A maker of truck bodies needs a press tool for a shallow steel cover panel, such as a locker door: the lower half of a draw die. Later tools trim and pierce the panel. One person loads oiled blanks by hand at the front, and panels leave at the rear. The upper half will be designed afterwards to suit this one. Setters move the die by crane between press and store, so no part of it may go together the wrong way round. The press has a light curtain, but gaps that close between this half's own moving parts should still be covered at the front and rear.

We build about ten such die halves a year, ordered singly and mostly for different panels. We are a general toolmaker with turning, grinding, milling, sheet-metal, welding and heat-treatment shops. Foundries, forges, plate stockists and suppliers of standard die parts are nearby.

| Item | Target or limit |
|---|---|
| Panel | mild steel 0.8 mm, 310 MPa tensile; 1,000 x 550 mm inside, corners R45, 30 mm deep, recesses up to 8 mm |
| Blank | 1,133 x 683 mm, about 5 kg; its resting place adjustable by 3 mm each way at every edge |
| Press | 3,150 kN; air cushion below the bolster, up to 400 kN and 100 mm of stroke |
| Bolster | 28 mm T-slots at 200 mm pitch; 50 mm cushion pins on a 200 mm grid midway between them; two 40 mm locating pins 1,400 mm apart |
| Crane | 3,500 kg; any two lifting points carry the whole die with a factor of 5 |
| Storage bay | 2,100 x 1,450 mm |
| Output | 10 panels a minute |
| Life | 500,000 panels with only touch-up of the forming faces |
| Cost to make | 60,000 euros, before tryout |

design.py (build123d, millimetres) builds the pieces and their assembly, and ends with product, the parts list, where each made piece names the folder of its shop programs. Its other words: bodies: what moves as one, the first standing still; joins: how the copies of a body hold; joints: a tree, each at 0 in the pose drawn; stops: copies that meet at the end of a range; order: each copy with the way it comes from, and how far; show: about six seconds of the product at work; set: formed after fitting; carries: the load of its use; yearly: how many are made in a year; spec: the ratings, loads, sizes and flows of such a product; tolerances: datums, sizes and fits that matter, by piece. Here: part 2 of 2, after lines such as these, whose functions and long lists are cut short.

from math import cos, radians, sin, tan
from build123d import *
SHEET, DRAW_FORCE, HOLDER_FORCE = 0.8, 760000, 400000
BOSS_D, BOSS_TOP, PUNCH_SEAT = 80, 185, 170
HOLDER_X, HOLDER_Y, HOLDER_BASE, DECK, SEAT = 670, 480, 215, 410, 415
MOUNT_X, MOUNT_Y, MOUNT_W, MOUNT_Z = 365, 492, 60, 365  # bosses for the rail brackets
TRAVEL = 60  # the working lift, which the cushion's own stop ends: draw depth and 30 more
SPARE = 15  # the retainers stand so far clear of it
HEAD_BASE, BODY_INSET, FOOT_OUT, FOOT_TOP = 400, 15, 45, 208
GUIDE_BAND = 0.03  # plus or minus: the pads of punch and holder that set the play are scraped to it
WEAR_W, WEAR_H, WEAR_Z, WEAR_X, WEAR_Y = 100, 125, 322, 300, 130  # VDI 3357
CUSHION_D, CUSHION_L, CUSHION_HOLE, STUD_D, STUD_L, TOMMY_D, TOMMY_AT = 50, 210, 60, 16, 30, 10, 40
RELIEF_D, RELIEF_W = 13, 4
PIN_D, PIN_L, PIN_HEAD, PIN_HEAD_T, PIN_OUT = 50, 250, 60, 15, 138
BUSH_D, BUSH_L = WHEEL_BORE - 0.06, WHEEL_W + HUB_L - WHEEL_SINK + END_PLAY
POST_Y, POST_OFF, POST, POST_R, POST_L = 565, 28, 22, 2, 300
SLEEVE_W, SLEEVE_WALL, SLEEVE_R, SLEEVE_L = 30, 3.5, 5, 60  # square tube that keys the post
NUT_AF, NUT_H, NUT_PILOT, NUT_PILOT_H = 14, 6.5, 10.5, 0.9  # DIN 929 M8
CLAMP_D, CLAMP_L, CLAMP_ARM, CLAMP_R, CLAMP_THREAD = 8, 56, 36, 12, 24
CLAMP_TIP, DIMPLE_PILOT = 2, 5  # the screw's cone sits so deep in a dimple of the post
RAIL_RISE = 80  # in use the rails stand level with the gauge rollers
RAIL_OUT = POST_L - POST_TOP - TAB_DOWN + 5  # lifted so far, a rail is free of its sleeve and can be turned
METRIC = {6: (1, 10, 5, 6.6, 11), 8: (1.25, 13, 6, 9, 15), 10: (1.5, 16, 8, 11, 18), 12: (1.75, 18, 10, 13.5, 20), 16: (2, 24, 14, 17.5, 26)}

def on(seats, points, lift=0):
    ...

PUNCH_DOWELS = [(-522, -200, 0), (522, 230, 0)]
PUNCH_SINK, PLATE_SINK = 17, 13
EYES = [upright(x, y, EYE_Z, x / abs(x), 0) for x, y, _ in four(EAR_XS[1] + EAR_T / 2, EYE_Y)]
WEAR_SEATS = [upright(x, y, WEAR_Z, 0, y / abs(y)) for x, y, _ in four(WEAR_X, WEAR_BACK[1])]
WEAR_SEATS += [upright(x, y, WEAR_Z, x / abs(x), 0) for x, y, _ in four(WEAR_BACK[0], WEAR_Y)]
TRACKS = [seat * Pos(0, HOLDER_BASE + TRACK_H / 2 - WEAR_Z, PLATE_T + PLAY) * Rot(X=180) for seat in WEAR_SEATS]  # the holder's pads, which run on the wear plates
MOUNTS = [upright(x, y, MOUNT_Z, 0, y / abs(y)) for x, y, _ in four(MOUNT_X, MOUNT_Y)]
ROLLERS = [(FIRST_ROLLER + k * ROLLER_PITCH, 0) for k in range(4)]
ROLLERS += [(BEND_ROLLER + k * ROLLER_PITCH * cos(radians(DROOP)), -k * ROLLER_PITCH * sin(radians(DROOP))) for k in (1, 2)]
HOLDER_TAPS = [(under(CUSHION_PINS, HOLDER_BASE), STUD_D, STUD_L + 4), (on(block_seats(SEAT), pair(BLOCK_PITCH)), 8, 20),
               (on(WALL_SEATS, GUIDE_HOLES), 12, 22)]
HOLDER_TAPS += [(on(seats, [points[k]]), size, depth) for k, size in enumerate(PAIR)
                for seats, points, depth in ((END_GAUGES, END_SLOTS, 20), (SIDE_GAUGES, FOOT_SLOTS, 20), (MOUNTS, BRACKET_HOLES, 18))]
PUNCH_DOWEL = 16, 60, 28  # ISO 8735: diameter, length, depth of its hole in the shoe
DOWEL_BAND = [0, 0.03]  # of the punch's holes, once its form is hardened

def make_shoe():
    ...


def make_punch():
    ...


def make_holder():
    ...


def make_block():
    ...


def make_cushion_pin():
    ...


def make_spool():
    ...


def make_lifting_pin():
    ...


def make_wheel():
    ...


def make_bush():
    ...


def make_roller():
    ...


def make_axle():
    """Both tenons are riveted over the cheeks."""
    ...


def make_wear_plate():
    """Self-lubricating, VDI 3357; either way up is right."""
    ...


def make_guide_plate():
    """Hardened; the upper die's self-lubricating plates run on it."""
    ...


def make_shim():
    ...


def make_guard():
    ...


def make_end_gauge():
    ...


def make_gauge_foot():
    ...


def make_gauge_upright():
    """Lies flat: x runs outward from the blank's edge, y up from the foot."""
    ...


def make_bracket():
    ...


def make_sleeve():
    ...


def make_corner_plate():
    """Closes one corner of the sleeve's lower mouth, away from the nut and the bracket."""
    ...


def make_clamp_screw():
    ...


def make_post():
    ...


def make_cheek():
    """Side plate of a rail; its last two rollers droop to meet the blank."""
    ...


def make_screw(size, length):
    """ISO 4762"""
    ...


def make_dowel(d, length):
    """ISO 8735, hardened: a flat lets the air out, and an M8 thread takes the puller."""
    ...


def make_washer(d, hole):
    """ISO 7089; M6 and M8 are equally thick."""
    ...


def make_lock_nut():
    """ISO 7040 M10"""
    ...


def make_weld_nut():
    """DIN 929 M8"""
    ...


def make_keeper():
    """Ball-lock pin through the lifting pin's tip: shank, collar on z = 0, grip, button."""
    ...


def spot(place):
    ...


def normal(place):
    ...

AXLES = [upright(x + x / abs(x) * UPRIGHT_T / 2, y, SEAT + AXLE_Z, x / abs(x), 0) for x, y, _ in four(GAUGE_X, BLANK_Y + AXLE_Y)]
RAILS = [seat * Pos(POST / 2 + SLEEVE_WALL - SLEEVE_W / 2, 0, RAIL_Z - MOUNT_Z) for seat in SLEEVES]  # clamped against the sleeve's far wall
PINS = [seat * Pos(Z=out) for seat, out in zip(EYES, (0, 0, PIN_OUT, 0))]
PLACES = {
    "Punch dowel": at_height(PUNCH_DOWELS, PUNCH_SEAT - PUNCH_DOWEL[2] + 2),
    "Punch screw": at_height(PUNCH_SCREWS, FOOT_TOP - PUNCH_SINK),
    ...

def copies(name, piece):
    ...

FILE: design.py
if __name__ == "__main__":
    block, block_screw, plate_screw = make_block(), make_screw(8, 35), make_screw(12, 25)
    assembly = Compound(children=[
        Location() * make_shoe(),  # Shoe-1
        Location() * make_punch(),  # Punch-1
        Location() * make_holder(),  # Blank holder-1
        *copies("Punch dowel", make_dowel(*PUNCH_DOWEL[:2])),  # Punch dowel
        *copies("Punch screw", make_screw(16, 45)),  # Punch screw
        *copies("Wear plate", make_wear_plate()),  # Wear plate
        *copies("Wear plate screw", plate_screw),  # Wear plate screw
        *copies("Bottoming block", block),  # Bottoming block
        *copies("Bottoming block screw", block_screw),  # Bottoming block screw
        *copies("Cushion pin", make_cushion_pin()),  # Cushion pin
        *copies("Retainer spool", make_spool()),  # Retainer spool
        *copies("Retainer screw", make_screw(16, 200)),  # Retainer screw
        *copies("Guide plate", make_guide_plate()),  # Guide plate
        *copies("Guide plate screw", plate_screw),  # Guide plate screw
        *copies("Shim", make_shim()),  # Shim
        *copies("Balance block", block),  # Balance block
        *copies("Balance block screw", block_screw),  # Balance block screw
        *copies("End gauge", make_end_gauge()),  # End gauge
        *copies("Gauge foot", make_gauge_foot()),  # Gauge foot
        *copies("Gauge upright", make_gauge_upright()),  # Gauge upright
        *copies("Gauge washer", make_washer(16, 8.4)),  # Gauge washer
        *copies("Small gauge washer", make_washer(12, 6.4)),  # Small gauge washer
        *copies("End gauge screw", make_screw(8, 25)),  # End gauge screw
        *copies("Side gauge screw", make_screw(8, 25)),  # Side gauge screw
        *copies("Small gauge screw", make_screw(6, 25)),  # Small gauge screw
        *copies("Gauge roller", make_wheel()),  # Gauge roller
        *copies("Roller bush", make_bush()),  # Roller bush
        *copies("Roller screw", make_screw(10, 55)),  # Roller screw
        *copies("Roller nut", make_lock_nut()),  # Roller nut
        *copies("Guard", make_guard()),  # Guard
        *copies("Guard screw", make_screw(6, 12)),  # Guard screw
        *copies("Rail bracket", make_bracket()),  # Rail bracket
        *copies("Rail sleeve", make_sleeve()),  # Rail sleeve
        *copies("Corner plate", make_corner_plate()),  # Corner plate
        *copies("Clamp nut", make_weld_nut()),  # Clamp nut
        *copies("Bracket screw", make_screw(8, 20)),  # Bracket screw
        *copies("Small bracket screw", make_screw(6, 20)),  # Small bracket screw
        *copies("Clamp screw", make_clamp_screw()),  # Clamp screw
        *copies("Rail post", make_post()),  # Rail post
        *copies("Rail cheek", make_cheek()),  # Rail cheek
        *copies("Rail roller", make_roller()),  # Rail roller
        *copies("Rail axle", make_axle()),  # Rail axle
        *copies("Lifting pin", make_lifting_pin()),  # Lifting pin
        *copies("Keeper", make_keeper()),  # Keeper
    ])


def names(*kinds):
    return [f"{kind}-{k + 1}" for kind in kinds for k in range(len(PLACES[kind]))]


def of(kind, k, count=4):
    """The copies of a kind that belong to corner k."""
    each = len(PLACES[kind]) // count
    return names(kind)[k * each:(k + 1) * each]


def fit(kind, travel, only=None):
    """Steps that put copies on along their own axes, one step for each way."""
    ways = {}
    for name, place in zip(names(kind), PLACES[kind]):
        if not only or name in only:
            ways.setdefault(tuple(normal(place)), []).append(name)
    return [{"put": put, "from": way, "travel": travel} for way, put in ways.items()]


def group(name, steps, way, travel):
    return [{"group": name, "steps": steps}, {"put": ["@" + name], "from": way, "travel": travel}]


def made(folder, material, finish):
    return {"folder": folder, "material": material, "finish": finish}


def threads(male, d, mouths, length):
    return {"threads": [{"male": male, "d": d, "pitch": METRIC[d][0], "from": spot(p), "to": spot(p * Pos(Z=-length))} for p in mouths]}


def guide_pads(base, seats, *fits):
    """Pads that set the guides' play, measured from the base and from one pad of a side and an end."""
    points = [spot(point) for point in on(seats, [(WEAR_W / 4, 0)])]
    return {"datums": [base, points[0], points[-1]], "features": [*[{"at": at, "place": GUIDE_BAND} for at in points], *fits]}


def each(joint, value):
    return {joint.format(k + 1): value for k in CORNERS}


def bought(name):
    return {"bought": name, "finish": "blackened steel"}


BLUE, BLACK, IRON, S235, C45, CRMO = "#0a96dc paint", "blackened steel", "cast iron GJL-300", "mild steel S235", "steel C45", "alloy steel 42CrMo4"
Z, CORNERS = [0, 0, 1], range(4)
bodies = {"shoe": ["Shoe-1"], "holder": ["Blank holder-1"] + names(
    "Cushion pin", "Guide plate", "Guide plate screw", "Shim", "Balance block", "Balance block screw", "End gauge",
    "Gauge foot", "Gauge upright", "Gauge washer", "Small gauge washer", "End gauge screw", "Side gauge screw", "Small gauge screw",
    "Roller bush", "Roller screw", "Roller nut", "Rail bracket", "Rail sleeve", "Corner plate", "Clamp nut", "Bracket screw", "Small bracket screw")}
joints = [{"name": "lift", "type": "slide", "on": "shoe", "moves": "holder", "at": [0, 0, WEAR_Z], "axis": Z, "range": [0, TRAVEL + SPARE], "holds_by": "load"}]
stops = [{"joint": "lift", "at": 0, "between": ["Blank holder-1", "Bottoming block-1"]}, {"joint": "lift", "at": TRAVEL + SPARE, "between": ["Blank holder-1", "Retainer spool-1"]}]
# The dowels are driven, m6 in the shoe's H7, and only locate; their holes are reamed through punch and shoe together
joins = [[dowel, "Shoe-1", "press"] for dowel in names("Punch dowel")]
# Cap screws are 12.9. They and the cushion pins are set with medium thread lock; the roller screws take only 12 Nm, to spare the bushes.
order = [{"put": ["Shoe-1"]}]
order += group("punch", [{"put": ["Punch-1"]}, *fit("Wear plate", 30), *fit("Wear plate screw", 40)], Z, 40)
order += fit("Punch dowel", 350) + fit("Punch screw", 350) + fit("Bottoming block", 40) + fit("Bottoming block screw", 50)
order += group("holder", [{"put": ["Blank holder-1"]}, *fit("Cushion pin", 40)], Z, 500)
for kind, travel in (("Retainer spool", 250), ("Retainer screw", 300), ("Guide plate", 30), ("Guide plate screw", 40), ("Shim", 40), ("Balance block", 40),
                     ("Balance block screw", 50), ("End gauge", 40), ("Guard", 200), ("Guard screw", 20)):
    order += fit(kind, travel)
for k in CORNERS:
    n = k + 1
    order += group(f"gauge {n}", [{"put": of("Gauge foot", k)}, {"put": of("Gauge upright", k), "from": Z, "travel": 20}], Z, 40)
    order += group(f"bracket {n}", [{"put": of("Rail sleeve", k)}, *fit("Clamp nut", 20, of("Clamp nut", k)),
                                    {"put": of("Corner plate", k), "from": [0, 0, -1], "travel": 20},
                                    {"put": of("Rail bracket", k), "from": [-v for v in normal(MOUNTS[k])], "travel": 20}], normal(MOUNTS[k]), 20)
for kind, travel in (("Gauge washer", 120), ("Small gauge washer", 120), ("End gauge screw", 120), ("Side gauge screw", 120), ("Small gauge screw", 120),
                     ("Gauge roller", 20), ("Roller bush", 40), ("Roller screw", 70), ("Roller nut", 20), ("Bracket screw", 25), ("Small bracket screw", 25)):
    order += fit(kind, travel)

CLAMP_OUT = (SLEEVE_W - SLEEVE_WALL - POST + CLAMP_TIP + NUT_H) * 360 / METRIC[CLAMP_D][0]
SLACK = 1080  # three turns free the post
for k in CORNERS:
    n, post, clamp, cheeks = k + 1, *of("Rail post", k), *of("Clamp screw", k), of("Rail cheek", k)
    across = normal(PLACES["Rail cheek"][2 * k])
    away = [-v for v in across]
    order += group(f"rail {n}", [{"put": cheeks[:1]}, *[{"put": put, "from": away, "travel": 40} for put in (of("Rail axle", k), of("Rail roller", k), cheeks[1:])],
                                 {"put": [post], "from": [0, 0, -1], "travel": 40}], Z, POST_L)
    order.append({"put": [clamp], "path": [[20 * v for v in normal(PLACES["Clamp screw"][k])], [100 * v for v in normal(MOUNTS[k])]]})
    joins += [[*of("Gauge foot", k), *of("Gauge upright", k), "weld"], [*of("Rail bracket", k), *of("Rail sleeve", k), "weld"],
              [*of("Clamp nut", k), *of("Rail sleeve", k), "weld"], [*of("Corner plate", k), *of("Rail sleeve", k), "weld"]]  # MAG fillets
    joins += [[cheek, post, "weld"] for cheek in cheeks] + [[axle, cheek, "stake"] for axle in of("Rail axle", k) for cheek in cheeks]
    bodies |= {f"clamp {n}": [clamp], f"rail {n}": [post, *cheeks, *of("Rail axle", k)], f"gauge roller {n}": of("Gauge roller", k),
               f"pin {n}": of("Lifting pin", k), f"keeper {n}": of("Keeper", k)}
    out = PIN_OUT * (PINS[k] != EYES[k])
    joints += [
        {"name": f"clamp {n}", "type": "screw", "on": "holder", "moves": f"clamp {n}", "at": spot(PLACES["Clamp screw"][k]), "axis": normal(PLACES["Clamp screw"][k]),
         "pitch": METRIC[CLAMP_D][0], "range": [0, CLAMP_OUT], "comes_out": True},
        # A rail is lifted out of its square sleeve, turned, and put back
        {"name": f"rail {n}", "type": "turn-slide", "on": "holder", "moves": f"rail {n}", "at": [*spot(RAILS[k])[:2], MOUNT_Z], "axis": Z, "comes_out": True,
         "range": {"slide": [0, RAIL_OUT], "turn": [-180, 180]}, "after": {f"clamp {n}": SLACK, f"rail {n}.slide": RAIL_OUT}, "holds_by": [clamp, post]},
        {"name": f"gauge roller {n}", "type": "hinge", "on": "holder", "moves": f"gauge roller {n}", "at": spot(AXLES[k] * Pos(Z=BUSH_L / 2)), "axis": normal(AXLES[k])},
        {"name": f"pin {n}", "type": "slide", "on": "shoe", "moves": f"pin {n}", "at": spot(EYES[k]), "axis": normal(EYES[k]), "range": [-out, PIN_L - out], "comes_out": True},
        {"name": f"keeper {n}", "type": "slide", "on": f"pin {n}", "moves": f"keeper {n}", "at": spot(PLACES["Keeper"][k]), "axis": normal(PLACES["Keeper"][k]),
         "range": [0, 115], "loose": True}]  # its balls lock it until the button is pressed
    stops += [{"joint": f"pin {n}", "at": -out, "between": [*of("Lifting pin", k), "Shoe-1"]},
              {"joint": f"rail {n}.slide", "at": 0, "between": [cheeks[0], *of("Rail sleeve", k)]}]
for k, (roller, place) in enumerate(zip(names("Rail roller"), PLACES["Rail roller"])):
    bodies[f"roller {k + 1}"] = [roller]
    joints.append({"name": f"roller {k + 1}", "type": "hinge", "on": f"rail {k // len(ROLLERS) + 1}", "moves": f"roller {k + 1}", "at": spot(place), "axis": normal(place)})
order += fit("Lifting pin", PIN_L + 10) + fit("Keeper", 70)

product = {
    "name": "Draw die, lower half",
    "yearly": 10,
    "pieces": {
        "Shoe": made("shoe", IRON, BLUE),  # machined faces stay bare here and on the holder, whose face is polished
        "Punch": made("punch", IRON, "polished steel"),  # polished iron above, as cast below
        "Blank holder": made("holder", IRON, BLUE) | threads(False, STUD_D, HOLDER_TAPS[0][0], HOLDER_TAPS[0][2]),
        "Guide plate": made("guide_plate", CRMO, BLACK),
        "Balance block": made("block", C45, "steel"),
        "Bottoming block": made("block", C45, "steel"),
        "Shim": made("shim", "steel DC01", "steel"),
        "Cushion pin": made("cushion_pin", C45, "steel") | threads(True, STUD_D, [Pos(Z=-RELIEF_W)], STUD_L - RELIEF_W),
        "Retainer spool": made("spool", CRMO, BLACK),
        "Lifting pin": made("lifting_pin", CRMO, "steel"),
        "Guard": made("guard", S235, "#d9a514 paint"),
        "End gauge": made("end_gauge", S235, BLACK),
        "Gauge foot": made("gauge_foot", S235, BLACK),
        "Gauge upright": made("gauge_upright", S235, BLACK),
        "Gauge roller": made("gauge_roller", C45, BLACK),
        "Roller bush": made("bush", "bronze CuSn12", "bronze"),
        "Rail bracket": made("bracket", S235, BLACK),
        "Rail sleeve": made("sleeve", S235, BLACK),
        "Corner plate": made("corner_plate", S235, BLACK),
        "Clamp screw": made("clamp_screw", C45, BLACK) | threads(True, CLAMP_D, [Pos(Z=CLAMP_THREAD)], CLAMP_THREAD),
        "Rail post": made("post", S235, BLACK),
        "Rail cheek": made("cheek", S235, BLACK),
        "Rail roller": made("rail_roller", C45, BLACK),
        "Rail axle": made("rail_axle", S235, "steel") | {"set": True},
        "Wear plate": {"bought": "self-lubricating wear plate VDI 3357 100 x 125 x 20, bronze with graphite plugs", "material": "bronze CuAl10", "finish": "bronze", "grams": 1700},
        "Punch dowel": {"bought": "hardened pull dowel ISO 8735 16 m6 x 60", "material": "bearing steel 100Cr6", "finish": "steel", "grams": 87},
        "Clamp nut": bought("weld nut DIN 929 M8") | {"material": "cold-heading steel C10C", "grams": 5} | threads(False, CLAMP_D, [Pos(Z=NUT_H - NUT_PILOT_H)], NUT_H),
        "Punch screw": bought("ISO4762 M16x45"),
        "Retainer screw": bought("ISO4762 M16x200"),
        "Wear plate screw": bought("ISO4762 M12x25"),
        "Guide plate screw": bought("ISO4762 M12x25"),
        "Roller screw": bought("ISO4762 M10x55"),
        "Bottoming block screw": bought("ISO4762 M8x35"),
        "Balance block screw": bought("ISO4762 M8x35"),
        "Side gauge screw": bought("ISO4762 M8x25"),
        "Small gauge screw": bought("ISO4762 M6x25"),
        "End gauge screw": bought("ISO4762 M8x25"),
        "Bracket screw": bought("ISO4762 M8x20"),
        "Small bracket screw": bought("ISO4762 M6x20"),
        "Guard screw": bought("ISO4762 M6x12"),
        "Gauge washer": bought("ISO7089 M8"),
        "Small gauge washer": bought("ISO7089 M6"),
        "Roller nut": {"bought": "ISO7040 M10"},
        "Keeper": {"bought": "ball-lock pin 8 x 50", "material": "stainless steel 303", "finish": "steel", "grams": 50},
    },
    "bodies": bodies,
    "joins": joins,
    "joints": joints,
    "stops": stops,
    "order": order,
    "tolerances": {
        "Punch": guide_pads([0, 0, PUNCH_SEAT], WEAR_SEATS, *[{"at": [x, y, FOOT_TOP - PUNCH_SINK], "d": PUNCH_DOWEL[0], "size": DOWEL_BAND} for x, y, _ in PUNCH_DOWELS]),
        "Blank holder": guide_pads([HOLDER_X, 0, HOLDER_BASE], TRACKS),
        "together": [["Punch", "Shoe"]]},
    "show": [
        {"move": {"keeper 3": 115} | each("clamp {}", SLACK), "seconds": 0.5},
        {"move": {"pin 3": -PIN_OUT} | each("rail {}.slide", RAIL_OUT), "seconds": 0.6},
        {"move": {"keeper 3": 0} | each("rail {}.turn", -90), "seconds": 0.5},
        {"move": each("rail {}.slide", RAIL_RISE), "seconds": 0.5},
        {"move": {"lift": TRAVEL} | each("clamp {}", 0), "seconds": 1},
        {"move": {name: 360 for name in bodies if "roller" in name}, "seconds": 0.8},
        {"move": {"lift": 0}, "seconds": 1},
        {"move": {"lift": TRAVEL}, "seconds": 1.2}],
    "carries": [{"on": ["Punch-1"], "newtons": DRAW_FORCE}, {"on": ["Blank holder-1"], "newtons": HOLDER_FORCE}],
    "spec": {
        "size": [None, 1274, 533], "grams": 2985000,
        "mates": [["Shoe-1", "U-slot 36 for M24 T-bolt, 800 apart on T-slots at a pitch of 200"], ["Shoe-1", "locating pins 40, 1400 apart"],
                  ["Cushion pin-1", "cushion pin 50 on a grid of 200, midway between the T-slots"],
                  ["Guide plate-1", "upper die heel guide 330"], ["Guide plate-3", "upper die heel guide 340"], ["Lifting pin-1", "sling eye on pin 50"]],
        "loads": [{"on": "Punch-1", "newtons": DRAW_FORCE, "way": [0, 0, -1]}, {"on": "Blank holder-1", "newtons": HOLDER_FORCE, "way": [0, 0, -1]}]},
}
